Subject: Survey drone for our rental fleet

Hello,

We rent mapping equipment to surveyors and estate managers. Many of their sites have no strip to land on, so we want a battery drone that takes off and lands vertically and maps on fixed wings. We would take 100 a year. Renters are not gentle: expect hard, lopsided landings, stubble, dust and the odd shower.

It should have a 2.5 m span and weigh no more than 11.7 kg ready to fly with our 0.4 kg mapping camera. It must also lift other payloads of up to 3 kg. With the camera we want at least an hour of mapping on one charge, and hover should draw no more than 2,500 W. The belly needs 80 mm of clearance above the ground.

We already own packs and chargers. The drone must fly on two of our six-cell packs in series, 45.6 V and 25 Ah. Each pack is 70 x 180 x 82 mm and weighs 2.36 kg. The camera body is 72 x 72 x 52 mm with a 52 mm lens that stands 22 mm out of its base. It mounts by four M3 threads on a 60 mm square and runs on 12 V.

For transport nothing may be longer than 1,280 mm, the inside length of our cases, and the propellers should stay on. One person must be able to put the aircraft together in a field by hand. A key is fine for changing the payload. Any part that comes off must fit any aircraft, because we swap damaged parts between units.

The parts of the airframe, without motors, packs and electronics, should cost us no more than 2,500 euros a set, with tooling spread over three years.

Regards,
Fleet purchasing

# The design

**What the renters' loads come to**

I size for more than the target weight. My running estimate is 13.7 kg with the camera, so 16.3 kg with 3 kg of payload. At that weight each of four rotors lifts 16.3 × 9.81 / 4 = 40 N. In a 3.8 g pull-up the wing carries 16.3 × 9.81 × 3.8 = 608 N. On one foot at 3 g, a leg takes 480 N.

**Four rotors to rise, one propeller to travel**

Tilting rotors would save motors, but put a loaded pivot and its drive where renters hit the ground. A tail-sitter lands on its tail and falls over in wind. I choose four fixed lift rotors on two booms and a pusher at the tail. The cost is four idle motors in cruise.

Hover power asks for large rotors; the case limits them. A 17 in propeller at y ±409 clears the wing's trailing edge by 19 mm in plan. Parked along the boom, the pair measures 818 + 432 = 1,250 mm. An 18 in propeller with the same gap needs y −422 behind, and y 422 in front to keep the rotors centred on the mass; 844 + 457 = 1,301 mm no longer fits.

At 40 N the ideal power is 422 W. At a figure of merit of 0.6 that makes 704 W, where 16 in propellers would take 748 W. At about 6,700 rpm, 704 W are 1.0 N m, against the motor's rated 1.1 and peak 2 N m. Drive is direct, on the motor's own two ball bearings.

**A tail that stays off the booms**

A tail carried by the booms would reach y −822. With the front propeller parked, that makes 822 + 409 + 216 = 1,447 mm, too long for the case without one more joint in each boom. So two panels, raised 30 degrees, plug into a tail cone. A fin below it is the third foot. The feet stand at y 48 and the centre of mass near −5, so the fin carries 53 / 856 = 6% of the weight.

The cone comes off at a seam with three toggle latches and two 6 mm dowels. Tail lift and some 1.5 kg at 3.8 g give about 100 N of shear and 29 N m there. That is roughly 180 N on each flank latch. What the latches can bear, and the keel latch's load when the fin lands first, have to be worked out.

**Skins that the price allows**

Laminated sandwich skins would be lightest, but need hours of handwork for every shell. Injection moulds this size cannot be paid off by 300 aircraft. I vacuum-form ABS in hollow moulds: fuselage walls 1.1 mm, cone 1.0, wing and tail skins 0.8. This costs weight, and I accepted that knowingly, but the check below shows it to be too much.

Only the outside of a formed shell is true. Frames therefore stop 0.8 mm short of its inner face, are set by a jig, and are bedded in filled epoxy. Routed foam cores, cut out with windows, back the thin wing and tail skins. Frames, floors and most ribs are laser-cut from 3 mm plywood; in the fuselage, tabs locate them to each other. Shapes that change with every section, such as fairings, pylons and legs, are sintered PA12, which needs no tool.

**Getting the wing's lift past the fuselage**

Each wing slides on two carbon tubes. The exposed half-wing lifts about 270 N at 0.51 m from its root, or 138 N m. The 20 x 17 mm main tube has a section modulus of 375 mm³, so it sees 368 MPa. A 16 x 13 mm tube would see 608 MPa, about all that I allow such a tube. Two plywood beams hand the sleeves' load to the frames.

Outboard of the boom some 70 N m remain. Carbon strips of 6 x 1 mm, 27 mm apart, take it at about 430 MPa. A sprung slide in the root catches a grooved pin and keeps the wing on.

**Booms on two thumb screws**

Each boom's spar is an aluminium tube, 32 x 1 mm. With 80 N on a rotor, twice the loaded hover thrust, it sees under 60 MPa at its weakest opening. It also spreads the heat of the lift controllers inside it.

Two knurled M5 screws hold it under the wing. At each screw the pylon spreads over rubber pads 60 mm apart. One foot at 3 g, 25 mm outside the boom, gives 12 N m. Even if the foot's upward push did not help to hold the joint shut, 12 / (2 × 0.030) = 200 N on each screw would do. But a sideways skid may put an estimated 27 N m on the boom, and asks for 27 / (2 × 0.030) = 450 N. That takes about 0.45 N m on the knob, plus the drag of the screw's nylon patch. On a 12 mm knob it would be 38 N at each of two fingertips; on the 25 mm knob it is 18 N. A 5 mm neck lifts the knob off the wing's skin, which rises by some 3 mm under the front edge of the rear one. The insert's flange then bears on the boom's core with 450 / 46 = 10 MPa, and in the skid the harder pressed pads see 450 / 180 = 2.5 MPa, which PA12 and rubber stand at first. How much of the 450 N is lost as they creep on a hot day has to be tested.

**Packs, payload and hatches**

The packs lie side by side on a floor ahead of the wing, held by stops and straps. The camera sits under the wing, so changing it barely shifts the balance. Its bay is held by four M4 screws, whose nuts sit on pads tabbed into the frames. At 3.8 g, 3 kg at the camera's place weigh 112 N and the bay itself 19 N. The front screws are nearer to the camera and see about (112 × 147 / 242 + 9) / 2 = 39 N each.

The top hatches are held only at their ends, by a tongue and two sprung bolts. Their walls are 1.7 mm to keep suction from bowing them open; the sum for that is still to be done.

**Control surfaces**

The aileron is 500 mm long and 44 mm deep on average. At 30 m/s and a hinge coefficient of 0.3 it asks 0.3 × 551 × 0.022 × 0.044 = 0.16 N m. The servo is rated at 0.5 N m, and arm and horn are both 18 mm. The ruddervators ask about half as much. The hinge is a strip of aramid cloth, which also seals the gap.

The pusher needs some 430 W at its shaft for 23 m/s. Its motor gives 1.6 N m at 8,000 rpm, or 1,340 W.

**Leads that part with the airframe**

Wings, booms and cone each have a panel plug with four 60 A poles and ten signal poles, which mates as the part goes on. Lift leads have a coiled loop in the boom, so that a controller can be drawn out through its motor's well. A 175 A fuse protects the main lead. An arming button under the nose keeps all motors off, but only unplugging the packs isolates them.

Motors, propellers, controllers, servos, toggle latches, carbon stock and plugs are bought.

**Order of building**

The cone is closed first. The fuselage's frames, floors and wiring are built as a skeleton, bedded in the lower shell, and closed with the upper. Wings and tail panels are built up on their lower skins. All sleeves are bonded on one jig, to make the wings interchangeable. In the field: cone, payload bay, joiners, then tail panel, wing and boom on each side, and last the packs and the front hatch.

**Check against the brief**

- Span 2.5 m: met, 2,501 mm as drawn.
- Nothing over 1,280 mm: met; the longest is a boom with parked propellers, 1,250 mm. A wing is 1,148 mm with its lock pin.
- Packs and camera: met in size, mounting and voltage. The stops stand 182 mm apart for 180 mm packs, 2 × 22.8 V make 45.6 V, and the camera gets four M3 screws on a 60 mm square and 12 V. But the packs' leads must carry the socket that fits the aircraft's plugs; the buyer must be asked whether packs and chargers can be changed to it.
- Belly clearance 80 mm: met, about 99 mm. The pusher's tip passes only 16 mm above flat ground, where stubble would strike a turning or hanging blade. So it starts in the air, the autopilot keeps it off near the ground, and its controller parks the blades level by a shaft sensor in the motor. The parking is to be tested; if it fails, stubble can still strike a blade at landing.
- Mass 11.7 kg: missed, at an estimated 13.7 kg, still to be weighed. Part of this is the price of ABS shells. Laminated sandwich skins must replace them on wings and fuselage; their saving and their cost have to be worked out. The model that follows doesn't have them, and they must be in before release. The ABS on wings and fuselage weighs only some 1.5 kg, so they cannot save the whole 2.0 kg, and the buyer must be asked about the rest.
- Hover at 2,500 W: missed. At 13.7 kg it takes 4 × 543 / 0.85 = 2,555 W; with 16 in propellers it would be 2,715 W. With 0.8 kg less in the skins it would be 2,555 × (12.9 / 13.7)^1.5 = 2,335 W, to be measured, because the losses of rotors and motors are assumed.
- Payload 3 kg: not shown. The sum above takes 1.0 of the motors' rated 1.1 N m, on an assumed figure of merit; torque and heat in a loaded hover are to be tested. With this payload the wing stalls near 19 m/s, and near 18 m/s with the camera, so it must fly fast.
- One hour of mapping: to be tested. At 23 m/s and about 510 W, 80% of the packs less two minutes of hover gives some 1.6 hours.
- Assembly by hand: to be tested. Only the payload needs a key, but one person must hold each boom up while turning its thumb screws against their nylon patches. Until then the fuselage has no legs, so it needs a field stand, which isn't in the model yet.
- Any removable part on any aircraft: to be tested on the first sets from the jig.
- Dust and showers: to be tested. Hatches have foam seals and motor wells drain, but the cooling openings stay open. They need screens, and the air flow left behind these must be checked.
- Hard landings: to be tested. A sideways skid may put an estimated 27 N m on a boom. Its joint stays shut only if both thumb screws are drawn up to 450 N, and nothing shows the renter that they are; if not, it may open for a moment. Knobs that slip at the right torque must replace the plain ones.
- 2,500 euros: not costed. Flat plywood, stock tubes and the shells that stay formed serve it, but the handwork in the laminated skins may break it. A set must be costed, tooling included, before release.

design.py (build123d, millimetres) builds the pieces and their assembly, and ends with product, the parts list, where each made piece names the folder of its shop programs. Its other words: bodies: what moves as one, the first standing still; joins: how the copies of a body hold; joints: a tree, each at 0 in the pose drawn; stops: copies that meet at the end of a range; loops: pins that close a linkage; springs: their two ends; cables: drawn only; order: each copy with the way it comes from, and how far; show: about six seconds of the product at work; yearly: how many are made in a year; spec: the ratings, loads, sizes and flows of such a product; drives: what moves each axis; tools: tool points with their payload; balances: it walks, flies, swims or balances. Part 1 of 5:

FILE: design.py
"""Sparrow M25: lift-plus-cruise VTOL survey drone. x to the right wing, y forward, z up."""
import functools
import math
from bisect import bisect

from build123d import *


BOND = 0.08  # half of the glue line between two shells
GLUE, CONE_GLUE = 0.12, 0.19  # glue line of a part that is pressed on one face, in sight; wider where that face curves tightly
# Only the outside of a formed shell is true; its wall, drawn even, comes out thinner at the crown and up to 0.4 thicker at the rim. So what is shut in between two
# shells is set by a jig, and a gap filled with epoxy paste takes up the rest. The flat skins keep their gauge: all lies on the lower one, and the upper closes on paste
PASTE, SKIN_PASTE = 0.8, 0.6  # gap in fuselage, bay and cone; under an upper skin
SHELL_FILM, PASTE_FILM = 0.17, 0.04  # the paste is drawn so much short of a shell, whose inner face wanders, and of the part on it
SEAM = 0.5  # gap round a hatch or a panel that comes off
PLY = 3  # ribs, frames and floors
SLOT = PLY + 0.2
LEAD = 0.5  # lead-in chamfers

# Fuselage, along its own axis, which dips toward the nose
BODY = Pos(0, 0, 179.5) * Rot(-3.7, 0, 0)
NOSE, CONE_SEAM, TAIL_END = 457, -438, -815
HULL_ROWS = [  # y, half width, height above the axis, depth below it, fullness above, fullness below
    (NOSE, 0, 0, 0, 2.1, 2.2),
    (436, 44, 40, 29, 2.1, 2.4),
    (397, 68, 65, 44, 2.2, 2.5),
    (328, 87, 88, 55, 2.2, 2.7),
    (250, 98, 100, 63, 2.2, 2.7),
    (160, 105, 106, 70, 2.2, 2.7),
    (60, 106, 105, 74, 2.2, 2.7),
    (-60, 103, 97, 77, 2.2, 2.7),
    (-180, 93, 85, 77, 2.2, 2.7),
    (-300, 78, 72, 73, 2.2, 2.7),
    (CONE_SEAM, 57, 58, 59, 2.2, 2.5),
    (-600, 37, 42, 40, 2.1, 2.1),
    (-720, 29, 32, 30, 2, 2),
    (TAIL_END, 25, 25, 25, 2, 2),
]
HULL_WALL, CONE_WALL, SILL_WALL = 1.1, 1.0, 0.9
HATCH_WALL = 1.7  # a hatch is held only at its ends, and its own wall keeps it shut against the suction of flight
PADS = [(-5, 33), (-130, 45)]  # antenna pads on the spine: y, diameter
CONE_PAD = (-507, 41)
PAD_RISE = 1.5
FRONT_HATCH = dict(side=[(92, 131), (88, 245), (61, 390)], front=403, rear=131, corner=15, bolt=(47, 149), sill_z=22)
REAR_HATCH = dict(side=[(53, -412), (68, -300), (80, -200)], front=-194, rear=-418, corner=12, bolt=(28, -399), sill_z=20, notch=(48.5, -415.3))
SILL, SILL_LAP, SILL_INSET, GASKET = 6, 9, 3.8, 3  # ledge under a hatch's edge, its lap under the shell, its depth, and the foam on it
HATCH_RISE, HATCH_RUN = 55, 1.6  # a hatch leaves up and aft at this angle, for which its rear seam is wider by so much
TONGUE, TONGUE_FOOT, TONGUE_PLAY = (12, 3, 5), (20, 14, 2.4), 0.3  # width, thickness, reach past the sill's edge
BAY_FRONT, BAY_REAR, BAY_TOP = 98, -170, -12  # payload bay, 260 long inside
FIN_ROWS = [  # z, leading edge, trailing edge, thickness in % of the chord
    (-16, -598, -799, 10),
    (-32, -610, -800, 6.5),
    (-50, -624, -802, 5.2),
    (-75, -644, -804, 5),
    (-105, -667, -807, 5),
    (-135, -691, -810, 5),
    (-162, -712, -813, 5),
    (-185, -731, -815, 5),
    (-204, -748, -817, 5),
    (-217, -764, -818, 4.6),
    (-225, -780, -819, 3.6),
    (-229.7, -796, -819, 1),
]
FIN_BLEND = 3
SKID_ROWS = [(-223, -773, -821, 6), (-227, -782, -821, 5.4), (-231.2, -795, -821, 4.6)]  # the shoe on which the fin stands: z, front, rear, width
SPINE_RINGS, SPINE_RING, SPINE_SPAR, SPINE_BAR, SPINE_FLOOR, SPINE_REAR = (-643, -712), (4, 7), 12, 4, -20, 0.68  # in the fin; ring: thickness, rim; rear: share of the chord
SPINE_NOSE, SPINE_FOOT = 6, -196  # so far behind the fin's leading edge; z of its lower end
SPINE_RIBS, SEAM_STRAP = (-44, -72, -100, -128, -156, -180), (12, 2)  # z of its ribs; width and depth of the straps behind the cone's seam
GILLS, GILL_Y, GILL_Z, GILL_PITCH, GILL_SIZE, GILL_LEAN = 4, -657, -7, 12, (15, 5), 55

# Aerofoils: ordinates in % of the chord, straight over the last third
STATIONS = (0, 0.02, 0.052, 0.1, 0.167, 0.253, 0.36, 0.49, 0.64, 0.72, 0.81, 0.9, 1)
FOIL_STEPS = [0, 0.1, 0.2, 0.3, 0.4, 0.5, *(math.sqrt(s) for s in STATIONS[6:])]
WING_UPPER = (0, 1.85, 3.8, 5.7, 7.4, 8.6, 9.0, 8.5, 6.75, 5.32, 3.61, 1.9, 0)
WING_LOWER = (0, 1.45, 2.45, 2.9, 3.0, 2.8, 2.4, 1.9, 1.33, 1.04, 0.7, 0.37, 0)
TAIL_FOIL = (0, 1.28, 2.42, 3.38, 4.08, 4.46, 4.44, 4.02, 3.06, 2.38, 1.61, 0.85, 0)

# Wing: x along the span from the fuselage's middle, z from the chord plane
INCIDENCE, DIHEDRAL = 2, 0.9
WING = Pos(0, 0, 221.7) * Rot(0, -DIHEDRAL, 0) * Rot(INCIDENCE, 0, 0)
WING_ROOT, WING_TIP = 115, 1251.5
WING_PLAN = dict(
    root=(WING_ROOT, 106, -183), outer=(1138, 37, -152),  # x, leading edge, trailing edge
    tip=[(1160, 34, 1), (1180, 29, 0.98), (1198, 20, 0.92), (1213, 7, 0.82), (1225, -10, 0.7), (1234, -30, 0.56),  # x, leading edge, share of the full thickness
         (1241, -53, 0.42), (1245.5, -75, 0.3), (1248.5, -97, 0.2), (1250.5, -118, 0.12), (WING_TIP, -138, 0.05)],
    hinge=((631, -115), (1133, -115)), curl=42, wall=0.8, foils={1: WING_UPPER, -1: WING_LOWER},
    blend=10, deepest=55, lock_y=30, throw=20, bevel=34, servo=(150, 55))  # servo: so far along the hinge and ahead of it

# Tail panels: x along the panel from the fuselage's middle, y as the aircraft's
TAIL_RISE = 30
TAIL = Pos(0, 0, 228) * Rot(0, -TAIL_RISE, 0)
TAIL_ROOT, TAIL_TIP = 49, 380
TAIL_PLAN = dict(
    root=(TAIL_ROOT, -596, -800), outer=(328, -688, -822),
    tip=[(339, -694, 0.98), (350, -704, 0.94), (359, -716, 0.86), (366, -730, 0.76), (372, -746, 0.6), (375.5, -760, 0.44), (378, -776, 0.28), (TAIL_TIP, -792, 0.1)],
    hinge=((62, -750), (322, -787)), curl=0, wall=0.8, foils={1: TAIL_FOIL, -1: TAIL_FOIL},
    blend=7, deepest=14, lock_y=-663, throw=25, bevel=32, servo=(62, 73))

# Booms: about the middle of the right one
BOOM_X, BOOM_Z, ROTOR_Y = 404, 201, 409
BOOM = Pos(BOOM_X, 0, BOOM_Z)
BOOM_SIZE, BOOM_EDGE, POD_D, POD_BLEND, BOOM_WALL = 34, 15, 82, 50, 0.85
PYLON_ROWS = [(-186, 7, 18.2), (-178, 10.5, 19.9), (-165, 13, 24), (-140, 14, 29), (-100, 14, 33), (-50, 14, 35), (0, 14, 36), (40, 14, 36),  # y, half width, height
              (68, 14, 35.5), (86, 13.5, 31.5), (100, 12.5, 25), (114, 10.5, 20), (124, 8, 18.4)]
LEG_SPLAY, LEG_WALL = 8, 1.5
FOOT_SIZE, FOOT_Y, FOOT_PAD = (50, 11, 3.5), 48, 1
LEG_END = FOOT_PAD + FOOT_SIZE[2] - BOOM_Z
LEG_ROWS = [(-10, 138, 36, 22), (-16, 133, 40, 17), (-22, 128, 42, 14.5), (-32, 124, 42, 13.5), (LEG_END, 64, 25, 18)]  # z, leading edge, trailing edge, thickness in %
LEG_SPAR, LEG_SPAR_AT, LEG_SPAR_TOP, LEG_SOCKET = (8, 140), 0.32, 10, (12, 50)  # carbon rod; its share of the chord, its end inside the boom, and the socket there
BOOM_SCREWS, KNOB, KNOB_NECK = (24, -110), (25, 6), (10, 5)  # y of the two thumb screws; their heads, and the necks that lift these off the wing's skin
# At each screw the pylon spreads into a saddle under the wing. The screws draw its four rubber pads against the skin, and nothing else of the boom bears
SADDLE_ROWS, SADDLE_CORNER = [(3, 26, 32), (16.5, 76, 25), (22, 76, 25)], 6  # z, width, length
SADDLE_PAD, SADDLE_PAD_X, SADDLE_GAP, SADDLE_SQUEEZE = (10, 18, 2), 30, 0.7, 0.2  # gap: between pylon and skin; squeeze: of a pad

# Propellers: radius, width ahead of the blade's axis, width behind it, thickness, angle
LIFT_BLADE = [(8, 7, 7, 5.6, 0), (20, 7, 8, 5, 12), (38, 10, 17, 4, 20), (58, 13, 26, 3.4, 20), (85, 14, 25, 3, 15),
              (122, 13, 20, 2.4, 11), (159, 11, 15, 1.9, 8), (191, 8, 11, 1.4, 7), (209, 5, 8, 1.1, 6), (216, 1, 5, 0.8, 6)]
PUSHER_BLADE = [(10, 8, 8, 10, 25), (26, 8, 9, 8, 42), (48, 12, 15, 6, 43), (75, 15, 21, 4.6, 33), (105, 15, 20, 3.6, 25),
                (140, 12, 16, 2.8, 19), (175, 8, 12, 2, 16), (205, 4, 8, 1.3, 13), (216, 1, 5, 0.8, 13)]
BLADE_FOIL = [(0, 0.2), (0.07, 0.66), (0.22, 0.95), (0.42, 1), (0.63, 0.82), (0.83, 0.5), (1, 0.2)]
ROTORS = {"front right": (1, 1, -1), "front left": (-1, 1, 3), "rear right": (1, -1, 3), "rear left": (-1, -1, -2)}  # side, end, angle as parked
PUSHER_ANGLE = 90  # parked level, clear of stubble

# Inside the fuselage
NOSE_FRAME, BAY_FRAME, REAR_FRAME = 366, BAY_FRONT + 1 + PLY / 2, BAY_REAR - 1 - PLY / 2
SEAM_FRAME, CONE_FRAME, FIN_FRAME = CONE_SEAM - SEAM / 2 + PLY / 2, CONE_SEAM - SEAM / 2 - PLY / 2, -585
FRAME_RIM, RAIL_WIDTH, TAB, NOSE_FRAME_TOP = 13, 9, 16, 16
HULL_STRAP, NOSE_BLOCK, PAD_TAB = (24, 1), 6, (73, 8)  # width and thickness of the straps behind the main seam; length of the block in the nose; x and width of a nut pad's tab
RAIL_GAP = PASTE + HULL_STRAP[1] + GLUE
STRAP_SPANS = {"nose": (NOSE_FRAME, NOSE - HULL_WALL - PASTE - NOSE_BLOCK + PLY / 2), "front": (BAY_FRAME, NOSE_FRAME), "middle": (REAR_FRAME, BAY_FRAME), "rear": (SEAM_FRAME, REAR_FRAME)}
BATTERY_FLOOR_Z, TRAY_Z, BAY_FLOOR_Z = -35.5, -16.5, -48.5
PACK_SIZE, PACK_X, PACK_Y = (70, 180, 82), 35.5, 229
STRAP_YS, STRAP_SIZE = (175, 265), (20, 1)
STOP_YS, STOP_SIZE = [PACK_Y + end * (PACK_SIZE[1] / 2 + 1 + PLY / 2) for end in (1, -1)], (120, 10)
BEAM_X, BEAM_FOOT, BEAM_POST, BEAM_TAB, BEAM_ARM = 60, 14, 14, (20, 36), (44, 76)  # two beams carry the wing's sleeves; z of their tabs, and of the arms for the plug panel
PANEL_Y, PANEL_Z, PANEL_SIZE, PANEL_HOOK, BATTERY_PLUG_X, BATTERY_PLUG_Z = 129.5, 60, (134, 40, 6), 6, 29, 64  # hook: what the beams' arms keep ahead of the panel
BATTERY_PLUG, BATTERY_FLANGE, BATTERY_SCREW_PITCH, BATTERY_CONTACT = (38, 17, 26), (56, 4), 48, (10, 19, 9, 8)  # QS10; contact: diameter, pitch, depth, solder cup
BATTERY_SHROUD = 10.5  # from the mating face back to the flange
FUSES = {"main": (1, 16, 25, (52, 20, 20)), "regulator": (-1, 52, 68, (30, 14, 12))}  # on the beams: side, y, z and size; holders for a MIDI and a mini blade fuse
BUTTON_Y, BUTTON, BUTTON_NUT = 392, (12, 18, 15), (14, 2.5)  # under the nose: thread M12 x 0.75, length, flange; its nut
TEE_NUT = (5.5, 5, 15, 1)  # M4 x 6: barrel and its length, flange and its thickness
BAY_RIBS = (BAY_FRONT - SEAM - 0.5 - PLY / 2, BAY_REAR + SEAM + 0.5 + PLY / 2)
BAY_SCREW_X, BAY_SCREW_YS, BAY_BAR = 78, (BAY_FRONT - 13, BAY_REAR + 13), (176, 25)
CAMERA_Y, CAMERA_SIZE, CAMERA_HOLES, LENS = -10, (72, 72, 52), 60, (52, 22)
CAMERA_PLUG, CAMERA_PLUG_AT = (14, 6), (-18, 40)
BOARD_Y, BOARD_SIZE, BOARD_HOLES, BOARD_LIFT = -236, (100, 70, 2), (92, 62), 9
BOARD_PLUGS = {"battery": (9, 26), "rear": (36, -21), "front": (18, -21), "pusher": (0, -21), "sensors": (43, 22), "regulator": (-22, 14.5)}  # the first three have a twin on the left
AUTOPILOT_Y, AUTOPILOT_SIZE, DAMPER = -320, (44, 94, 31), (40, 80, 4)
SEAM_PLUG_Z, SEAM_WINDOW, DOWEL_AT, DOWEL = -30, (56, 7, 47), (38, 4), (6, 20)  # window: width, z of its two edges
PROBE_D, PROBE_LENGTH, PROBE_HOLE, PROBE_SOCKET = 6, 104, 12, ((14, 1.5), (8, 9), 8)  # socket: flange, nose, depth
INLET_AT, INLET_SIZE = (22, 300), (44, 8)
TOGGLES, TOGGLE_Y, TOGGLE_SPAN, RIVET_PITCH = (21, 159, 270), -452, 31, 9  # angles round the seam
RIVET_GRIP, RIVET_HOLE, BACKER, BACKER_DEPTH, BACKER_RADII = 5, 2.6, (17, 10), 1.23, (55, 160)
TOGGLE_PLATE, TOGGLE_WIRE, TOGGLE_AXLE, KEEPER_HOOK = 1.3, 2, (-10, 4.5), -7.6
BOLT_D, BOLT_PLAY, BOLT_ENDS, BOLT_CASE, BOLT_TRAVEL, BOLT_PIN = 3, 0.15, (-15.5, 2), (-6, 16), 9, 8  # pin: so far out of the hatch
BOLT_Z = HATCH_WALL - SILL_INSET - SILL_WALL - BOLT_PLAY - BOLT_D / 2
UNITS = {  # on the tray: x, y and size
    "regulator": (-44, -320, (30, 56, 16)), "radio": (44, -320, (26, 50, 14)), "receiver": (-22, -395, (20, 34, 10))}
AIRSPEED_Y, AIRSPEED_SIZE, TRAY_WINDOW = 342, (24, 20, 10), ((15, -402), (36, 40))
PUSHER_ESC_Y, PUSHER_ESC_Z, PUSHER_ESC = -228, -60, (38, 76, 22)  # on the belly, 120 and more from both satellite receivers
CRADLE_WALLS, CRADLE_SCREW, CRADLE_BAR = (1.5, 2.2), (24.5, PUSHER_ESC_Z + 3), (60, 9, 2.5)  # wall and lip; x and z
INLINE_PLUG, INLINE_NOSE, PHASE_PLUG_AT = (21, 8, 15), 7, (-41, -208)  # each half of a plug in a controller's leads
ANTENNA, GNSS = (28, 8), (38, 12)
RECEIVER_Z, RECEIVER_SHELF, RECEIVER_CLIP, GROUND_PLANE = 31, (48, 1.5), (2.6, 0.8), (60, 46, 0.5)  # under the cone's pad; shelf: length, thickness; clip: wall, barb

# Joiners, spars and ribs
JOINERS = {"main": (0, 235.5, 20, 17), "rear": (-85, 229.5, 10, 8)}  # y, z, outside, bore
JOINER_LENGTH, SLEEVE_WALL, CENTRE_SLEEVE, WING_SLEEVE = 812, 1, 224, 291
SPAR_AT, SPAR_CAP = 0.43, (6, 1)  # share of the chord; carbon strip
SLEEVE_FLOAT = 0.8  # the holes for the wings' rear sleeves are so much longer, and the jig sets the pitch
WING_RIBS = {"root": WING_ROOT + PLY / 2, "aileron": 628.5, "tip": 1135.5}
BOOM_RIB, HARDPOINT = (392, 416), ((10, 6), 8, 5.5, 0.7)  # hardpoint: head, shank, bore, lead-in
BOOM_RIB_REAR, BOOM_LUG, HARDPOINT_CLEAR = -124, (72, 20, 2.5), 2  # the boom rib's cross beams over the saddles: span, width, wall; room under a hardpoint's foot
ROOT_PLUG, BOOM_PLUG = (-51, 10), (-54, 222)  # y and z in the wing; y and height above the ground
TAIL_RIBS = {"root": TAIL_ROOT + PLY / 2, "tip": 325.5}
TAIL_SPAR_Y, TAIL_SPAR, TAIL_SPAR_START, TAIL_PLUG_Y = -730, (8, 6, 317), 9.5, -700
POWER_PLUG, SERVO_PLUG = (44, 11), (11, 6)  # faces of the mixed power and signal plug, and of the three-pole one
PLUG_DEPTH, PAIR_AT, PAIR_PITCH = 9, 15, 6  # a pair of power poles lies at each end of the mixed plug

# Cores of rigid foam back the skins of wing and tail, and a bead of filled epoxy closes each leading edge
# The foam is closed-cell PVC of 60 kg/m3, lighter and harder than common foam
CORE_GLUE, CORE_END, CORE_TAIL = 0.1, 0.15, 14  # glue lines to the lower skin and to a rib; a core ends so far ahead of the trailing edge
CORES = ("inner nose", "outer nose", "inner rear", "outer rear", "tail")
NOSE_BEAD, BEAD_WIDTH, BEAD_TAPER = 6, 3.5, 0.3  # a bead reaches so far behind the nose; it thins by this share toward the tip
CORE_RELIEF, CORE_CLEAR, CORE_FAN = 4.5, 15, 33  # room left at a root for lock and plug, and for the power leads to fan out
CORE_WEB, CORE_SOLID = 7, (8, 40)  # between a core's windows; it has none so near to the leading and the trailing edge
POWER_WAY, LEAD_WAY, TAIL_WAY = (26, 15), (8, 10), (8, 4)  # channels for the leads: width, z of the roof
COMPASS_AT, COMPASS, COMPASS_LIP = (1050, -62), (26, 20, 7), (4, 0.8)  # let into the underside of each wing

# Root locks: a sprung slide drops into the groove of a pin
LOCK_DEPTH, LOCK_X, LOCK_TRAVEL = 8.3, -5.5, 1.5  # under the skin; inside the seam; of the slide
LOCK_PIN, LOCK_GROOVE, LOCK_SLIDE, LOCK_PAD = (6, 11), (4, 1.5), (-16.5, 6.5, -5, 1), 8  # slide: rear, front, foot, thickness
LOCK_SPRING = dict(wire=0.4, outer=4, active_coils=5, free_length=11, fitted_length=8)
LOCK_WINDOW, FAIRING_WALL = (-13, -5), 1.3

# Control surfaces and their servos
CLOTH, CLOTH_GLUE, CLOTH_LAP, HINGE_GAP, END_GAP, SURFACE_SHEET = 0.16, 0.15, 8, 0.8, 1, 0.8
ARM, ARM_X, ARM_THICK = 18, 3, 2  # servo arm and horn are of one length
SERVO_CASE, SERVO_LUGS, SERVO_LUG_X = (25, 30, 10), (9, -27), -12.5
SERVO_DROP, SERVO_COVER, SERVO_COVER_AT, SERVO_COVER_PITCH = 6.6, (46, 47, 0.8), (-9, -9), 40
CLEVIS_REACH, ROD_IN, SERVO_RIM = 15, 5, 3.5

# Booms and motors
BOOM_TUBE, CORE_ENDS, CORE_WIDTH, INSERT_TOP = (32, 30), (36, -122), 15, 6
INSERT = (6.4, 8, 10, 1)  # M5, flanged: body and its length, flange and its thickness
BOOM_VENTS = [(239, 8), (251, 8), (263, 8), (339, 4)]  # under each end of a boom: y, diameter; three outlets for the cooling air, and a drain
SEAT_FLOOR, SEAT_WELL, SEAT_TONGUE, SEAT_LEDGE = -12.5, 59, (38, 62), (24, 3)  # tongues: from the motor's axis to the tube's end and to their own; ledge: radius, thickness
MOTOR_PLATE, PLATE_FLAT, PLATE_VENT = (57.6, 2.5), 27, (28.5, 12)  # vents: radius of their centres, width
LIFT_MOTOR, LIFT_CIRCLE, PROP_PITCH, PROP_HUB, PROP_PLATE = (56, 43), 25, 12, (22, 6), 2
LIFT_ESC, ESC_Y = (29.8, 12, 48), 287  # short enough to leave through the motor's well
SLED, SLED_LIP, SLED_SCREW, SLED_BOSS = (12, 1), (1.2, 3), (11, -33), (6.5, 9)  # width and thickness; thickness and height; x and y in the seat; diameter and height
SLED_PLUGS = [ESC_Y - ROTOR_Y + end * (LIFT_ESC[2] / 2 + 5 + INLINE_PLUG[2]) for end in (-1, 1)]  # y of the supply's and of the phases' plug, in the seat
SLED_Z = -LIFT_ESC[1] / 2 - SLED[1]
PUSHER = Location(Plane((BODY * Pos(0, TAIL_END, 0)).position, (1, 0, 0), (0, -1, 0)))  # z points aft, level
PUSHER_MOTOR, PUSHER_CIRCLE, PUSHER_HUB_Z, PUSHER_HUB, PUSHER_SHAFT = (50, 66), 30, 81, (26, 12), 106
LIFT_UNIT = dict(outside=LIFT_MOTOR[0], base=(44, 6), tube=17, bearing=(6, 13, 5), bearings=(3, 28), stator=(50, 13, 29), teeth=24, poles=28, can=(9, 35.5),
                 screws=(LIFT_CIRCLE, 3, 45), grooves=())
PUSHER_UNIT = dict(outside=PUSHER_MOTOR[0], base=(50, 14), tube=20, bearing=(8, 16, 5), bearings=(3, 45), stator=(43, 19, 47), teeth=12, poles=14, can=(14.5, 52),
                   screws=(PUSHER_CIRCLE, 4, 0), grooves=(30,))
BOOM_SCREW_LENGTHS = (55, 40)
MOUNT_RING, MOUNT_SPIGOT, MOUNT_BORE, MOUNT_FLOOR, MOUNT_SHAFT_HOLE, MOUNT_SCREW_Z = 8, (44.5, 12), 37.5, 3, 16, -6
LEAD_AT, LEAD_HOLE, GROMMET_BORE = (-758, -28), 12, 9.5  # where the pusher's leads enter the right flank: y and angle; the grommet's hole


# ---------------------------------------------------------------- outer shapes

ON = (Align.CENTER, Align.CENTER, Align.MIN)
UNDER = (Align.CENTER, Align.CENTER, Align.MAX)


def between(a, b, share):
    return a + (b - a) * share


def through(xs, values, x):
    """The value at x of a smooth curve through a table."""
    k = min(max(bisect(xs, x) - 1, 0), len(xs) - 2)

    def slope(i):
        j = min(max(i, 1), len(xs) - 2)
        before, after = ((values[n + 1] - values[n]) / (xs[n + 1] - xs[n]) for n in (j - 1, j))
        return before + (after - before) * (2 * xs[i] - xs[j - 1] - xs[j]) / (xs[j + 1] - xs[j - 1])

    step = xs[k + 1] - xs[k]
    t = (x - xs[k]) / step
    return (1 + 2 * t) * (1 - t) ** 2 * values[k] + t * t * (3 - 2 * t) * values[k + 1] + step * t * (1 - t) * ((1 - t) * slope(k) - t * slope(k + 1))


def ring(*runs):
    """A closed outline: a spline through each run of points, and a line from each run to the next."""
    runs, edges = [[Vector(p) for p in run] for run in runs], []
    for run, following in zip(runs, runs[1:] + runs[:1]):
        if len(run) == len(STATIONS):  # one face of an aerofoil, from its nose or toward it
            edges.append(Edge.make_spline(run, parameters=FOIL_STEPS if run[0].Y > run[-1].Y else [1 - u for u in FOIL_STEPS[::-1]]))
        elif len(run) > 1:
            edges.append(Edge.make_spline(run, parameters=list(range(len(run)))))
        edges.append(Edge.make_line(run[-1], following[0]))
    return Wire(edges)


def closed(points):
    """A smooth closed curve through evenly spread points."""
    return Wire([Edge.make_spline([Vector(p) for p in points], periodic=True, parameters=list(range(len(points) + 1)))])


@functools.cache
def hull_row(y, inset=0):
    """Half width, height, depth and the two fullnesses of the fuselage at y, so far inside its skin."""
    roots, columns = [math.sqrt(NOSE - row[0]) for row in HULL_ROWS], list(zip(*HULL_ROWS))

    def size(k, at):
        return through(roots, columns[k], math.sqrt(max(NOSE - at, 0)))

    leans = [math.radians(a) for a in range(-20, 91, 2)] if inset > 0 else [0]
    return (*(min(size(k, y + inset * math.sin(a)) - inset * math.cos(a) for a in leans) for k in (1, 2, 3)), size(4, y), size(5, y))


def hull_point(y, angle, inset=0):
    """A point of the section at y; the angle runs from the right flank over the spine."""
    half, top, bottom, above, below = hull_row(y, inset)
    c, s = math.cos(math.radians(angle)), math.sin(math.radians(angle))
    high, power = (top, above) if s >= 0 else (bottom, below)
    reach = (abs(c) ** power + abs(s) ** power) ** (-1 / power)
    return Vector(half * c * reach, y, high * s * reach)


def hull_width(y, z, inset=0):
    half, top, bottom, above, below = hull_row(y, inset)
    high, power = (top, above) if z >= 0 else (bottom, below)
    return half * max(1 - (abs(z) / high) ** power, 0) ** (1 / power)


def hull_height(x, y, side=1, inset=0):
    half, top, bottom, above, below = hull_row(y, inset)
    high, power = (top, above) if side > 0 else (bottom, below)
    return high * max(1 - (abs(x) / max(half, 0.1)) ** power, 0) ** (1 / power)


def on_hull(y, angle, inset=0):
    """A place on the skin, z outward and y forward."""
    at = hull_point(y, angle, inset)
    ahead, round_it = hull_point(y + 1, angle, inset) - hull_point(y - 1, angle, inset), hull_point(y, angle + 1, inset) - hull_point(y, angle - 1, inset)
    out = ahead.cross(round_it).normalized()
    return Location(Plane(at, ahead.cross(out), out))


def hull_half(stations, middle, inset, past, draft=0):
    """The half of the fuselage that faces the angle `middle`; `past` carries its rim on beyond the parting, and a mould's `draft` opens it."""
    out = Vector(math.cos(math.radians(middle)), 0, math.sin(math.radians(middle)))

    def point(y, angle):
        p = hull_point(y, middle + angle, inset)
        return p + Vector(math.copysign(math.tan(math.radians(draft)), p.X) * (hull_point(y, middle + 80, inset) - p).dot(out), 0, 0) if draft and abs(angle) > 80 else p

    body = Solid.make_loft([ring([point(y, a) for a in range(-120, 121, 10)]) for y in stations])
    return body.split(Plane(out * (BOND - past), z_dir=out))


@functools.cache
def hull(side, inset=0, past=0, draft=0):
    """The upper (1) or lower (-1) half from the nose to the cone's seam."""
    tip, count = NOSE - max(inset, 0), 32
    last = math.sqrt(tip - CONE_SEAM + 8 * past)
    return hull_half([tip - between(0.3, last, k / count) ** 2 for k in (*range(count), count - 0.4, count - 0.1, count)], 90 * side, inset, past, draft)


def pad(y, diameter, inset=0):
    """A round antenna pad that lies along the spine."""
    depth = 14
    return on_hull(y, 90) * Pos(0, 0, PAD_RISE - inset) * Solid.make_cone(diameter / 2 - 1 - 0.8 * inset + 0.5 * depth, diameter / 2 - 1 - 0.8 * inset, depth, Plane.XY.offset(-depth))


@functools.cache
def spine(inset=0, past=0):
    """The upper half with its antenna pads."""
    return hull(1, inset, past).fuse(*(pad(y, d, inset) for y, d in PADS))


def foil(nose, tail, ordinates, share=1, wall=0, inset=0):
    """One face of an aerofoil as (y, height). With inset: the room behind a wall of that thickness."""
    start = nose - 0.5 * inset
    return [(between(start, tail, s), BOND + wall - inset + (nose - tail) * o * share / 100) for s, o in zip(STATIONS, ordinates)]


@functools.cache
def cone_shell(inset=0, past=0):
    count, front, rear = 10, CONE_SEAM - SEAM + 8 * past, TAIL_END - 3 - 8 * past
    return hull_half([between(front, rear, k / count) for k in range(count + 1)], 0, inset, past)


@functools.cache
def fin(inset=0, past=0):
    """The right half of the ventral fin."""
    sections = []
    for z, nose, tail, thick in FIN_ROWS[:-1] if inset > 0 else FIN_ROWS:
        face = [(h, y, z) for y, h in foil(nose, tail + inset, TAIL_FOIL, thick / 9, CONE_WALL, inset)]
        sections.append(ring(face, [(BOND - past, *face[-1][1:])], [(BOND - past, *face[0][1:])]))
    return Solid.make_loft(sections)


@functools.cache
def cone(inset=0, past=0):
    """The right half of the tail cone, with the fin and the antenna pad."""
    cap = pad(*CONE_PAD, inset) & Solid.make_box(100, 2000, 200, Plane((BOND - past, -1000, 0)))
    with BuildPart() as half:
        add([cone_shell(inset, past), fin(inset, past)])
        fillet(min(half.edges(), key=lambda e: (e @ 0.5 - hull_point(sum(FIN_ROWS[1][1:3]) / 2, -80)).length), FIN_BLEND + inset)
        add(cap)
    return half.part


def panel_row(plan, x):
    """Leading edge, trailing edge, share of the full thickness, rise of the curled tip, and its slant's stretch."""
    (x0, nose0, tail0), (x1, nose1, tail1) = plan["root"], plan["outer"]
    along, tail = (x - x0) / (x1 - x0), between(tail0, tail1, (x - x0) / (x1 - x0))
    if x <= x1:
        return between(nose0, nose1, along), tail, 1, 0, 1
    xs, noses, shares = zip((x1, nose1, 1), *plan["tip"])
    out = (x - x1) / (xs[-1] - x1)
    return through(xs, noses, x), tail, through(xs, shares, x), plan["curl"] * out ** 2.2, math.hypot(1, 2.2 * plan["curl"] * out ** 1.2 / (xs[-1] - x1))


def panel_face(plan, x, side, inset=0):
    """Points of the upper (1) or lower (-1) face at x, from the leading to the trailing edge."""
    nose, tail, share, rise, stretch = panel_row(plan, x)
    return [Vector(x, y, rise + side * stretch * h) for y, h in foil(nose, tail, plan["foils"][side], share, plan["wall"], inset)]


def panel_height(plan, x, y, side, inset=0):
    face, low, high = panel_face(plan, x, side, inset), 0, 1
    for _ in range(24):
        step = (low + high) / 2
        low, high = (step, high) if through(FOIL_STEPS, [p.Y for p in face], step) > y else (low, step)
    return through(FOIL_STEPS, [p.Z for p in face], step)


def panel_loft(plan, section, past=0):
    """A straight loft from the root, and a curved one round the tip."""
    root, outer, first = plan["root"][0] - past, plan["outer"][0], plan["tip"][0][0]
    tip = Solid.make_loft([section(x) for x in (outer, between(outer, first, 0.12), between(outer, first, 0.5), *(row[0] for row in plan["tip"]))])
    return Solid.make_loft([section(root), section(outer)]).fuse(tip)


def skin(plan, side):
    """The upper (1) or lower (-1) skin of a wing or tail panel, before any opening is cut."""
    def section(x):
        outside, inside = panel_face(plan, x, side), panel_face(plan, x, side, plan["wall"])
        return ring(outside, inside[::-1], [(x, outside[0].Y, inside[0].Z)])

    return panel_loft(plan, section)


def core_inset(plan, side):
    """How far a core's upper (1) or lower (-1) face lies inside the panel's."""
    return plan["wall"] + (SKIN_PASTE if side > 0 else CORE_GLUE)


def panel_room(plan, x, share=1):
    """The section between the skins that a bead fills, or a share of its thickness."""
    rise = panel_row(plan, x)[3]
    return ring(*([Vector(x, p.Y, between(rise, p.Z, share)) for p in panel_face(plan, x, side, plan["wall"] + CORE_GLUE)][::side] for side in (1, -1)))


def rib_outline(plan, x, below=GLUE, above=SKIN_PASTE, rear=None):
    """The room between a panel's skins at x, less a gap to each, as (y, z); it ends where the room grows too thin."""
    tail = panel_row(plan, x)[1]

    def inside(y, side):
        gap = above if side > 0 else below
        return side * (min(side * panel_height(plan, x + dx, y + dy * gap, side, plan["wall"]) for dx in (0, PLY / 2) for dy in (-1, 1)) - gap)

    while rear is None and inside(tail, 1) - inside(tail, -1) < 2.5:
        tail += 1
    front = panel_row(plan, x + PLY / 2)[0] - NOSE_BEAD - CORE_GLUE
    ys = [between(front, rear or tail, (k / 20) ** 1.6) for k in range(21)]
    return Face(ring([(y, inside(y, 1)) for y in ys], [(y, inside(y, -1)) for y in ys[::-1]]))


def hull_outline(y, gap=PASTE, wall=HULL_WALL):
    """The room inside the fuselage for a frame whose middle is at y, as (x, z)."""
    def point(angle):
        p = min((hull_point(y + dy, angle, wall + gap) for dy in (-PLY / 2, PLY / 2)), key=lambda p: math.hypot(p.X, p.Z))
        return p.X, p.Z

    return Face(closed([point(a) for a in range(0, 360, 10)]))


def hull_edge(y0, y1, z, gap=PASTE, wall=HULL_WALL):
    """Points (x, y) along the right wall for a level plate whose middle is at z."""
    return [(min(hull_width(y, z + dz, wall + gap) for dz in (-PLY / 2, PLY / 2)), y) for y in (between(y0, y1, k / 16) for k in range(17))]


def root_blend(plan, place):
    """A panel's root section carried on to the fuselage, where it flares out in a fillet."""
    root, radius, to_body = plan["root"][0] - SEAM, plan["blend"], BODY.inverse() * place

    def skin_at(y, z):
        inside, outside = 0, root
        for _ in range(20):
            x = (inside + outside) / 2
            p = (to_body * Pos(x, y, z)).position
            inside, outside = (x, outside) if p.X < hull_width(round(p.Y, 1), p.Z) else (inside, x)
        return x

    def section(flare, lift=None, flat=None):
        runs = []
        for side in (1, -1):
            face, run = panel_face(plan, root, side), []
            for k, p in enumerate(face):
                along = face[min(k + 1, len(face) - 1)] - face[max(k - 1, 0)]
                out = {0: Vector(0, 1, 0.15 * side), len(face) - 1: Vector(0, -0.8, 0.6 * side)}.get(k, Vector(0, along.Z, -along.Y) * side)
                q = p + out.normalized() * flare * radius
                if flat is None:
                    x = skin_at(q.Y, q.Z)
                    q = Vector(x + lift * min(radius, 0.75 * (root - x) if lift > 0 else radius), q.Y, q.Z)
                run.append(q if flat is None else Vector(flat, q.Y, q.Z))
            runs.append(run[::side])
        return ring(*runs)

    flares = ((0, 1), (0.05, 0.7), (0.17, 0.45), (0.36, 0.26), (0.62, 0.13), (0.68, -0.04))  # it ends in a small step, not in a feather edge
    return Solid.make_loft([section(0, flat=root), *(section(*f) for f in flares), section(flares[-1][0], flat=plan["deepest"])], ruled=True)


def hatch_outline(hatch, grow=0):
    """A top hatch seen from above."""
    (x0, y0), (x1, y1), (x2, y2) = hatch["side"]
    with BuildSketch() as plan:
        with BuildLine():
            for s in (1, -1):
                ThreePointArc((s * x0, y0), (s * x1, y1), (s * x2, y2))
            ThreePointArc((x2, y2), (0, hatch["front"]), (-x2, y2))
            if hatch["rear"] == y0:
                Line((x0, y0), (-x0, y0))
            else:
                ThreePointArc((x0, y0), (0, hatch["rear"]), (-x0, y0))
        make_face()
        fillet(plan.vertices(), hatch["corner"])
        if grow:
            offset(amount=grow)
    return Sketch([Face(Wire([e if e.geom_type == GeomType.LINE else Edge.make_three_point_arc(e @ 0, e @ 0.5, e @ 1) for e in plan.edges()]))])


def hatch_opening(hatch, grow=0):
    (x, y), *side = hatch["side"]
    return hatch_outline({**hatch, "side": [(x, y - HATCH_RUN), *side], "rear": hatch["rear"] - HATCH_RUN}, SEAM + grow)


@functools.cache
def boom_half(inset=0):
    """The upper half of a boom: a rounded bar that swells into a pod at each end."""
    with BuildPart() as boom:
        with BuildSketch() as plan:
            Rectangle(BOOM_SIZE - 2 * inset, 2 * ROTOR_Y)
            with Locations((0, ROTOR_Y), (0, -ROTOR_Y)):
                Circle(POD_D / 2 - inset)
            fillet(plan.vertices().filter_by(lambda v: abs(abs(v.X) - BOOM_SIZE / 2 + inset) < 0.01), POD_BLEND + inset)
        extrude(amount=BOOM_SIZE / 2 - inset)
        fillet(boom.edges().group_by(Axis.Z)[-1], BOOM_EDGE - inset)
    return boom.part


@functools.cache
def boom_body(inset=0):
    return boom_half(inset).fuse(boom_half(inset).mirror(Plane.XY)).clean()


def blade(rows, hand):
    """A twisted propeller blade along +y that lifts toward +z; hand 1 turns anticlockwise."""
    sections = []
    for radius, ahead, behind, thick, angle in rows:
        place = Pos(0, radius, 0) * Rot(0, hand * angle, 0)
        face = [(hand * between(-ahead, behind, s), thick / 2 * h) for s, h in BLADE_FOIL]
        sections.append(place * ring([(x, 0, z) for x, z in face], [(x, 0, -z) for x, z in face[::-1]]))
    return Solid.make_loft(sections)


def leg_body(inset=0):
    """The blade of the right leg, leaning outward."""
    sections = []
    for z, nose, tail, thick in LEG_ROWS:
        face, x = foil(nose - 2 * inset, tail + 10 * inset, TAIL_FOIL, (thick - 300 * inset / (nose - tail)) / 9, 0.6), -(z + BOOM_SIZE / 2) * math.tan(math.radians(LEG_SPLAY))
        sections.append(ring([(x + h, y, z) for y, h in face], [(x - h, y, z) for y, h in face[::-1]]))
    return Solid.make_loft(sections, ruled=True)


def leg_spar_place():
    """The upper end of the right leg's spar; z points down the thickest line of the blade."""
    top, foot = (Vector(-(z + BOOM_SIZE / 2) * math.tan(math.radians(LEG_SPLAY)), between(nose, tail, LEG_SPAR_AT), z) for z, nose, tail, _ in LEG_ROWS[-2:])
    down = (foot - top).normalized()
    return Location(Plane(top + down * ((LEG_SPAR_TOP - top.Z) / down.Z), down.cross(Vector(0, 1, 0)), down))


def pylon_body():
    turns = [math.radians(a) for a in range(0, 181, 18)]
    return Solid.make_loft([ring([(half * math.copysign(abs(math.cos(a)) ** 0.8, math.cos(a)), y, between(4, high, abs(math.sin(a)) ** 0.8)) for a in turns])
                            for y, half, high in PYLON_ROWS])


# ---------------------------------------------------------------- places

ACROSS = Plane.YZ.location  # a rib: its x runs forward, its y up
UPRIGHT = Plane.XZ.location  # a frame: its x runs to the right, its y up
FLIP = Rot(180, 0, 0)


def twin(place, axis="y"):
    """The same place on the left side, for a piece that is symmetric along that axis of its own (or mirrored along x)."""
    plane = Plane(place)
    origin, x, z = (Vector(-v.X, v.Y, v.Z) for v in (plane.origin, plane.x_dir, plane.z_dir))
    return Location(Plane(origin, -x if axis == "x" else x, -z if axis == "z" else z))


def both(place, axis="y"):
    return [place, twin(place, axis)]


def along(start, end, up):
    """A place at start whose x points to end and whose z is nearest to up."""
    x = (Vector(end) - Vector(start)).normalized()
    return Location(Plane(start, x, Vector(up) - x * x.dot(Vector(up))))


def on_skin(plan, x, y, side, inset=0):
    return Vector(x, y, panel_height(plan, x, y, side, inset))


def skin_normal(plan, x, y, side):
    """Square to the skin, pointing up."""
    return (on_skin(plan, x + 5, y, side) - on_skin(plan, x - 5, y, side)).cross(on_skin(plan, x, y + 5, side) - on_skin(plan, x, y - 5, side)).normalized()


def hinge_place(plan):
    """The inner end of a hinge, in the middle of its cloth: x along it, z square to the upper skin."""
    (x0, y0), (x1, y1) = plan["hinge"]
    up = skin_normal(plan, x0, y0 - 15, 1)
    start, end = (on_skin(plan, x, y - HINGE_GAP / 2, 1, plan["wall"]) - up * (CLOTH / 2 + CLOTH_GLUE) for x, y in plan["hinge"])
    return along(start, end, up)


def servo_place(plan):
    """A servo's output, its axis parallel to the hinge and its case along the lower skin."""
    out, ahead = plan["servo"]
    hinge = hinge_place(plan)
    axis, at = Plane(hinge).x_dir, (hinge * Pos(out, 0, 0)).position
    forward = Vector(0, 0, 1).cross(axis).normalized()
    middle = at + forward * (ahead + SERVO_COVER_AT[1])
    up = skin_normal(plan, middle.X, middle.Y, -1)
    seat = along(on_skin(plan, middle.X, middle.Y, -1), on_skin(plan, middle.X, middle.Y, -1) + axis, up)
    place = seat * Pos(0, -SERVO_COVER_AT[1], SERVO_DROP)
    return place * Pos((at - place.position).dot(axis), 0, 0)


def link_place(plan):
    """On the hinge, with y toward the servo's axis; arm and horn hang along -z. And the distance between the two."""
    hinge = hinge_place(plan) * Pos(plan["servo"][0], 0, 0)
    axis, reach = Plane(hinge).x_dir, servo_place(plan).position - hinge.position
    return Location(Plane(hinge.position, axis, axis.cross(reach))), reach.length


def lock_place(plan):
    x, y = plan["root"][0], plan["lock_y"]
    return Pos(x, y, panel_height(plan, x, y, 1) - LOCK_DEPTH)


def spar_point(x, side, inset=0):
    """On the wing's skin over the spar."""
    return on_skin(WING_PLAN, x, between(*panel_row(WING_PLAN, x)[:2], SPAR_AT), side, inset)


def joiner_point(name, x):
    """Where a joiner passes the wing's station x, in the wing's own frame."""
    y, z = JOINERS[name][:2]
    start, way = (WING.inverse() * Pos(0, y, z)).position, Plane(WING.inverse()).x_dir
    return start + way * ((x - start.X) / way.X)


def wing_level(y, side):
    """Height above the ground of the wing's skin over the boom."""
    p = (WING.inverse() * Pos(BOOM_X, y, 238 if side > 0 else 221)).position
    return (WING * Pos(on_skin(WING_PLAN, p.X, p.Y, side))).position.Z


def hardpoint_span(y):
    """Foot and top of a boom hardpoint above the ground; the foot stays clear of the boom's insert."""
    return BOOM_Z + INSERT_TOP + HARDPOINT_CLEAR, round(wing_level(y, 1) + 1.8)


def saddle_pad_place(y, side):
    """On the wing's lower skin, outboard (1) or inboard (-1) of a boom screw, in the wing's own frame; z points up."""
    p = (WING.inverse() * Pos(BOOM_X + side * SADDLE_PAD_X, y, wing_level(y, -1))).position
    return along(*(on_skin(WING_PLAN, p.X + dx, p.Y, -1) for dx in (0, 5)), skin_normal(WING_PLAN, p.X, p.Y, -1))


def on_hatch(x, y, inset=0):
    """The place on the fuselage's upper skin over (x, y)."""
    half, top = hull_row(y, inset)[:2]
    skin_there = Plane(on_hull(y, math.degrees(math.atan2(hull_height(x, y, 1, inset) / top, x / half)), inset))
    return along(skin_there.origin, skin_there.origin + skin_there.z_dir.cross(Vector(1, 0, 0)).cross(skin_there.z_dir), skin_there.z_dir)


def mount_screw(angle):
    """A radial screw of the pusher's mount, its head on the tail cone."""
    place, to_body = PUSHER * Rot(0, 0, angle) * Pos(0, 0, MOUNT_SCREW_Z) * Rot(0, 90, 0), BODY.inverse()
    reach = MOUNT_SPIGOT[0] / 2
    while any(abs(p.X) < hull_width(round(p.Y, 1), p.Z) for p in ((to_body * place * Pos(dx, 0, reach)).position for dx in (-2.8, 0, 2.8))):
        reach += 0.02
    return place * Pos(0, 0, reach)


SPAR_ENDS = (WING_RIBS["root"] + PLY / 2 + 0.05, WING_RIBS["tip"] - PLY / 2 - 0.05)
SPAR = along(*(Vector(x, spar_point(x, 1).Y, 0) for x in SPAR_ENDS), (0, 0, 1))
CAP_PLACES = {side: along(*(spar_point(x, side, WING_PLAN["wall"]) - Vector(0, 0, side * ((SKIN_PASTE if side > 0 else GLUE) + SPAR_CAP[1] / 2)) for x in SPAR_ENDS),
                          skin_normal(WING_PLAN, *tuple(spar_point(SPAR_ENDS[0], side))[:2], side)) for side in (1, -1)}
SPAR_LENGTH = SPAR_ENDS[1] - SPAR_ENDS[0]
BOOM_PLUG_PLACE = Pos(BOOM_X, *BOOM_PLUG) * Rot(0, 0, 90) * FLIP  # a socket's z points at its plug
ROOT_PLUG_PLACE = Pos(WING_ROOT - SEAM, *ROOT_PLUG) * ACROSS
TAIL_PLUG_PLACE = Pos(TAIL_ROOT - SEAM, TAIL_PLUG_Y, 0) * ACROSS
SEAM_PLUG_PLACE = Pos(0, CONE_SEAM - SEAM / 2 + 0.3, SEAM_PLUG_Z) * UPRIGHT
TOGGLE_PLACES = [on_hull(TOGGLE_Y, a) * Pos(0, 0, 0.05) for a in TOGGLES]
KEEPER_PLACES = [place * Pos(0, TOGGLE_SPAN, lift) for place, lift in zip(TOGGLE_PLACES, (0.07, 0.07, -0.14))]
RIVET_XS = (-RIVET_PITCH / 2, RIVET_PITCH / 2)
MOUNT_ANGLES = (45, 135, 225, 315)
LEAD_PLACE = on_hull(*LEAD_AT)
BUTTON_PLACE = on_hull(BUTTON_Y, 270)
LEG_SPAR_PLACE = leg_spar_place()
SADDLE_PADS = [WING * saddle_pad_place(y, side) * Pos(0, 0, SADDLE_SQUEEZE - SADDLE_PAD[2]) for y in BOOM_SCREWS for side in (1, -1)]  # their undersides
COMPASS_PLACE = along(*(on_skin(WING_PLAN, COMPASS_AT[0] + dx, COMPASS_AT[1], -1) for dx in (0, 10)), skin_normal(WING_PLAN, *COMPASS_AT, -1))
SEATS = [Pos(s * BOOM_X, e * ROTOR_Y, BOOM_Z) * Rot(0, 0, 90 - 90 * e) for s, e, _ in ROTORS.values()]  # y points away from the wing
MOTORS = [seat * Pos(0, 0, SEAT_FLOOR) for seat in SEATS]
BELLS = [motor * Rot(0, 0, parked) for motor, (_, _, parked) in zip(MOTORS, ROTORS.values())]
PUSHER_BASE = PUSHER * Pos(0, 0, MOUNT_RING)
PUSHER_BELL = PUSHER_BASE * Rot(0, 0, -PUSHER_ANGLE)
TRAY_TOP = TRAY_Z + PLY / 2
FLOOR_TOP = BATTERY_FLOOR_Z + PLY / 2


def controls(place_of, axis):
    """A place in the right and left wing and in the right and left tail panel."""
    return [p for frame, plan in ((WING, WING_PLAN), (TAIL, TAIL_PLAN)) for p in both(frame * place_of(plan), axis)]


def arm_place(plan):
    link, reach = link_place(plan)
    return link * Pos(0, reach, 0)


def rod_end(plan, end):
    """The pin at the horn (0) or at the arm (1); z points along the pushrod to its other end."""
    link, reach = link_place(plan)
    return link * Pos(ARM_X, reach * end, -ARM) * Rot(90 if end else -90, 0, 0)


def rod_length(plan):
    return round(link_place(plan)[1] - 2 * (CLEVIS_REACH - ROD_IN))


# ---------------------------------------------------------------- fuselage

def bolt_slots(hatch):
    """The slots in which the pins of a hatch's two bolts run."""
    pin = (on_hatch(*hatch["bolt"], HATCH_WALL) * Pos(0, 0, HATCH_WALL / 2)).position
    with BuildSketch() as slots:
        with Locations(*((s * pin.X, pin.Y + BOLT_TRAVEL / 2) for s in (1, -1))):
            SlotCenterToCenter(BOLT_TRAVEL + 0.5, 3.4, rotation=90)
    return slots.sketch


def flank_holes():
    """The sleeves, a wing's two pairs of power leads and its signal leads pass each flank: (y, z, diameter) in the fuselage's frame."""
    spots = [(Pos(0, y, z), d + 2 * SLEEVE_WALL + 0.3) for y, z, d, _ in JOINERS.values()]
    spots += [(WING * Pos(95, ROOT_PLUG[0] + dy, ROOT_PLUG[1]), d) for dy, d in ((PAIR_AT, 12), (0, 8), (-PAIR_AT, 12))]
    return [(*tuple((BODY.inverse() * place).position)[1:], d) for place, d in spots]


def drill(place, diameter, depth):
    """A hole from a little above a place down along its -z."""
    return place * Solid.make_cylinder(diameter / 2, depth + 2, Plane.XY.offset(-depth))


PROBE_PLACE = Pos(0, NOSE - 0.8, 0) * Rot(-90, 0, 0)


@functools.cache
def make_upper_shell():
    with BuildPart() as shell:
        add(spine())
        add(spine(HULL_WALL, 1), mode=Mode.SUBTRACT)
        with BuildSketch():
            add([hatch_opening(hatch) for hatch in (FRONT_HATCH, REAR_HATCH)])
        extrude(amount=150, mode=Mode.SUBTRACT)
        with BuildSketch(Plane.YZ):
            for y, z, diameter in flank_holes():
                with Locations((y, z)):
                    Circle(diameter / 2)
        extrude(amount=150, both=True, mode=Mode.SUBTRACT)
        add([drill(place * Pos(x, 0, 0), RIVET_HOLE, 4) for place in KEEPER_PLACES[:2] for x in RIVET_XS] + [drill(PROBE_PLACE, PROBE_HOLE, 6)], mode=Mode.SUBTRACT)
    return shell.part

def air_inlets():
    with BuildSketch() as inlets:
        with Locations(*((s * INLET_AT[0], INLET_AT[1]) for s in (1, -1))):
            SlotOverall(*INLET_SIZE, rotation=90)
    return inlets.sketch


@functools.cache
def make_lower_shell():
    with BuildPart() as shell:
        add(hull(-1))
        add(hull(-1, HULL_WALL, 1), mode=Mode.SUBTRACT)
        with Locations((0, (BAY_FRONT + BAY_REAR) / 2, BAY_TOP)):
            Box(300, BAY_FRONT - BAY_REAR, 100, align=UNDER, mode=Mode.SUBTRACT)
        extrude(air_inlets(), 100, dir=(0, 0, -1), mode=Mode.SUBTRACT)
        add([drill(KEEPER_PLACES[2] * Pos(x, 0, 0), RIVET_HOLE, 4) for x in RIVET_XS] + [drill(PROBE_PLACE, PROBE_HOLE, 6)], mode=Mode.SUBTRACT)
        add(drill(BUTTON_PLACE, BUTTON[0] + 0.2, 4), mode=Mode.SUBTRACT)
    return shell.part


def hatch_piece(hatch):
    with BuildPart() as cover:
        with BuildSketch(Plane.XY.offset(10)):
            add(hatch_outline(hatch))
            add(bolt_slots(hatch), mode=Mode.SUBTRACT)
        extrude(amount=150)
        add(hull(1), mode=Mode.INTERSECT)
        add(hull(1, HATCH_WALL, 1), mode=Mode.SUBTRACT)
    return cover.part


def make_front_hatch():
    return hatch_piece(FRONT_HATCH)


def make_rear_hatch():
    return hatch_piece(REAR_HATCH)


def sill_notches(hatch):
    """The rear sill's corners make room for the backers of two keepers"""
    (x, y), size = hatch["notch"], 20
    with BuildSketch() as notches:
        with Locations(*((s * (x + size / 2), y - size / 2) for s in (1, -1))):
            RectangleRounded(size, size, 3.2)
    return notches.sketch


def sill_piece(hatch):
    """A band bonded with thick tape under the rim of an opening; the hatch's gasket lies on its inner part"""
    with BuildPart() as sill:
        with BuildSketch(Plane.XY.offset(hatch["sill_z"])):
            with Locations((0, (hatch["front"] + hatch["rear"]) / 2)):
                Rectangle(240, hatch["front"] - hatch["rear"] + 2 * SILL_LAP)
            add(hatch_outline(hatch, -SILL), mode=Mode.SUBTRACT)
            if "notch" in hatch:
                add(sill_notches(hatch), mode=Mode.SUBTRACT)
        extrude(amount=120)
        add(hull(1, SILL_INSET), mode=Mode.INTERSECT)
        add(hull(1, SILL_INSET + SILL_WALL, 1), mode=Mode.SUBTRACT)
    return sill.part


def make_front_sill():
    return sill_piece(FRONT_HATCH)


def make_rear_sill():
    return sill_piece(REAR_HATCH)


def hatch_guide(hatch, end):
    """A blade that slants along the hatch's way out. The tongue (1) hooks under the sill in front, and the heel (-1) rests on its edge behind,
    so that the hatch can leave by no other way than the one that its bolts bar"""
    (width, thick, reach), (foot_width, foot_length, foot_depth) = TONGUE, TONGUE_FOOT
    y = hatch["front" if end > 0 else "rear"] - end * SILL
    edge = Pos(0, y, hull_height(0, y, 1, SILL_INSET + SILL_WALL * (end > 0)))
    with BuildPart() as guide:
        with Locations((0, y - end * (foot_length / 2 + 2), 20)):
            Box(foot_width, foot_length, 100, align=ON)
        add(hull(1, HATCH_WALL + foot_depth, 1), mode=Mode.SUBTRACT)
        with Locations(edge * Rot(90 - HATCH_RISE, 0, 0) * Pos(0, -end * (thick / 2 + TONGUE_PLAY), -reach)):
            Box(width, thick, 25, align=ON)
        add(hull(1, HATCH_WALL + CONE_GLUE), mode=Mode.INTERSECT)
    return guide.part


def make_front_tongue():
    return hatch_guide(FRONT_HATCH, 1)


def make_rear_tongue():
    return hatch_guide(REAR_HATCH, 1)


def make_front_heel():
    return hatch_guide(FRONT_HATCH, -1)


def make_rear_heel():
    return hatch_guide(REAR_HATCH, -1)


def backer(radius):
    """Bonded inside the shell under a latch or keeper, it spreads the load of the two rivets"""
    with BuildPart() as pad_:
        with BuildSketch(Plane.XZ):
            with Locations((0, TOGGLE_PLATE - RIVET_GRIP)):
                Rectangle(BACKER[0], RIVET_GRIP, align=(Align.CENTER, Align.MIN))
            with Locations((0, -BACKER_DEPTH - radius)):
                Circle(radius, mode=Mode.INTERSECT)
        extrude(amount=BACKER[1] / 2, both=True)
        with GridLocations(RIVET_PITCH, 0, 2, 1):
            Hole(RIVET_HOLE / 2, RIVET_GRIP)
    return pad_.part


def make_flank_backer():
    return backer(BACKER_RADII[0])


def make_keel_backer():
    return backer(BACKER_RADII[1])


def tab_slots(z, xs):
    """Slots in a frame for the tabs of a level plate."""
    with BuildSketch() as slots:
        with Locations(*((x, z) for x in xs)):
            Rectangle(TAB + 0.2, SLOT)
    return slots.sketch


def rail_notches(y):
    with BuildSketch() as notches:
        with Locations(*((s * (min(hull_width(y + dy, PLY / 2, HULL_WALL + RAIL_GAP) for dy in (-2, 2)) - RAIL_WIDTH - 0.15 + 10), 0) for s in (1, -1))):
            Rectangle(20, SLOT)
    return notches.sketch


TAB_XS = (-18, 18)


def make_nose_frame():
    with BuildPart() as frame:
        with BuildSketch():
            add(hull_outline(NOSE_FRAME))
            with Locations((0, NOSE_FRAME_TOP)):
                Rectangle(200, 100, align=(Align.CENTER, Align.MIN), mode=Mode.SUBTRACT)
            with Locations((0, -8)):
                SlotOverall(96, 28, mode=Mode.SUBTRACT)
            add(tab_slots(BATTERY_FLOOR_Z, TAB_XS), mode=Mode.SUBTRACT)
        extrude(amount=PLY / 2, both=True)
    return frame.part


def ring_frame(y, floor_z, bar_top, beam_slots):
    """A ring with a bar across it, in which the tabs of a level plate and of two nut pads stand, and two posts for the wing beams."""
    with BuildPart() as frame:
        with BuildSketch():
            add(hull_outline(y))
            with BuildSketch(mode=Mode.SUBTRACT):
                add(hull_outline(y, FRAME_RIM))
                with Locations((0, floor_z - 8)):
                    Rectangle(300, bar_top - floor_z + 8, align=(Align.CENTER, Align.MIN), mode=Mode.SUBTRACT)
                with Locations((BEAM_X, 0), (-BEAM_X, 0)):
                    Rectangle(BEAM_POST, 150, align=(Align.CENTER, Align.MIN), mode=Mode.SUBTRACT)
            with Locations((0, (floor_z + bar_top) / 2 + 1)):
                SlotOverall(2 * BEAM_X - 6, bar_top - floor_z - 16, mode=Mode.SUBTRACT)
            with Locations((PAD_TAB[0], PLY), (-PAD_TAB[0], PLY)):
                Rectangle(PAD_TAB[1] + 0.2, SLOT, mode=Mode.SUBTRACT)
            for low, high in beam_slots:
                with Locations(*((s * BEAM_X, (low + high) / 2) for s in (1, -1))):
                    Rectangle(SLOT, high - low + 0.2, mode=Mode.SUBTRACT)
            add([tab_slots(floor_z, TAB_XS), rail_notches(y)], mode=Mode.SUBTRACT)
        extrude(amount=PLY / 2, both=True)
    return frame.part


def make_bay_frame():
    return ring_frame(BAY_FRAME, BATTERY_FLOOR_Z, 12, (BEAM_TAB, BEAM_ARM))


def make_rear_frame():
    return ring_frame(REAR_FRAME, TRAY_Z, 12, (BEAM_TAB,))


def make_wing_beam():
    """Hangs the two frames, and with them packs, bay and tail, on the wing's sleeves. Its arm reaches through the bay frame to the plug panel"""
    front, rear = BAY_FRAME - PLY / 2, REAR_FRAME + PLY / 2
    top = [(y, hull_height(BEAM_X + PLY / 2, y, 1, HULL_WALL + PASTE)) for y in (between(front, rear, k / 16) for k in range(17))]
    main, small, _, (lead_y, lead_z, _), _ = flank_holes()
    with BuildPart() as beam:
        with BuildSketch():
            add(Face(ring(top[::-1], [(front, BEAM_FOOT)], [(rear, BEAM_FOOT)])))
            for (y0, y1), (low, high) in (((rear - PLY + 0.1, front + PLY - 0.1), BEAM_TAB), ((front - PLY, PANEL_Y + PANEL_SIZE[2] / 2 + PANEL_HOOK), BEAM_ARM)):
                with Locations((y0, low)):
                    Rectangle(y1 - y0, high - low, align=Align.MIN)
            with Locations((PANEL_Y, PANEL_Z - 0.05)):
                Rectangle(PANEL_SIZE[2] + 0.2, 40, align=(Align.CENTER, Align.MIN), mode=Mode.SUBTRACT)
            for y, z, diameter in (main, small):
                with Locations((y, z)):
                    Circle(diameter / 2 - 0.05, mode=Mode.SUBTRACT)
            with Locations((lead_y, lead_z - 2)):
                RectangleRounded(POWER_PLUG[0] + 6, 24, 8, mode=Mode.SUBTRACT)
            with Locations((rear + 38, 43)):
                RectangleRounded(48, 30, 10, mode=Mode.SUBTRACT)
        extrude(amount=PLY / 2, both=True)
    return beam.part


def make_plug_panel():
    """Holds the two battery plugs above the packs, facing forward into the open hatch. Birch plywood, its face grain from beam to beam"""
    width, height, thick = PANEL_SIZE
    with BuildPart() as panel:
        with BuildSketch():
            RectangleRounded(width, height, 4)
            with Locations((BEAM_X, 0.05), (-BEAM_X, 0.05)):
                Rectangle(SLOT, height, align=(Align.CENTER, Align.MAX), mode=Mode.SUBTRACT)
            with Locations((0, BATTERY_PLUG_Z - PANEL_Z)), GridLocations(2 * BATTERY_PLUG_X, 0, 2, 1):
                RectangleRounded(BATTERY_PLUG[0] + 0.3, BATTERY_PLUG[1] + 0.3, 2, mode=Mode.SUBTRACT)
                with GridLocations(BATTERY_SCREW_PITCH, 0, 2, 1):
                    Circle(1.7, mode=Mode.SUBTRACT)
        extrude(amount=thick / 2, both=True)
    return panel.part
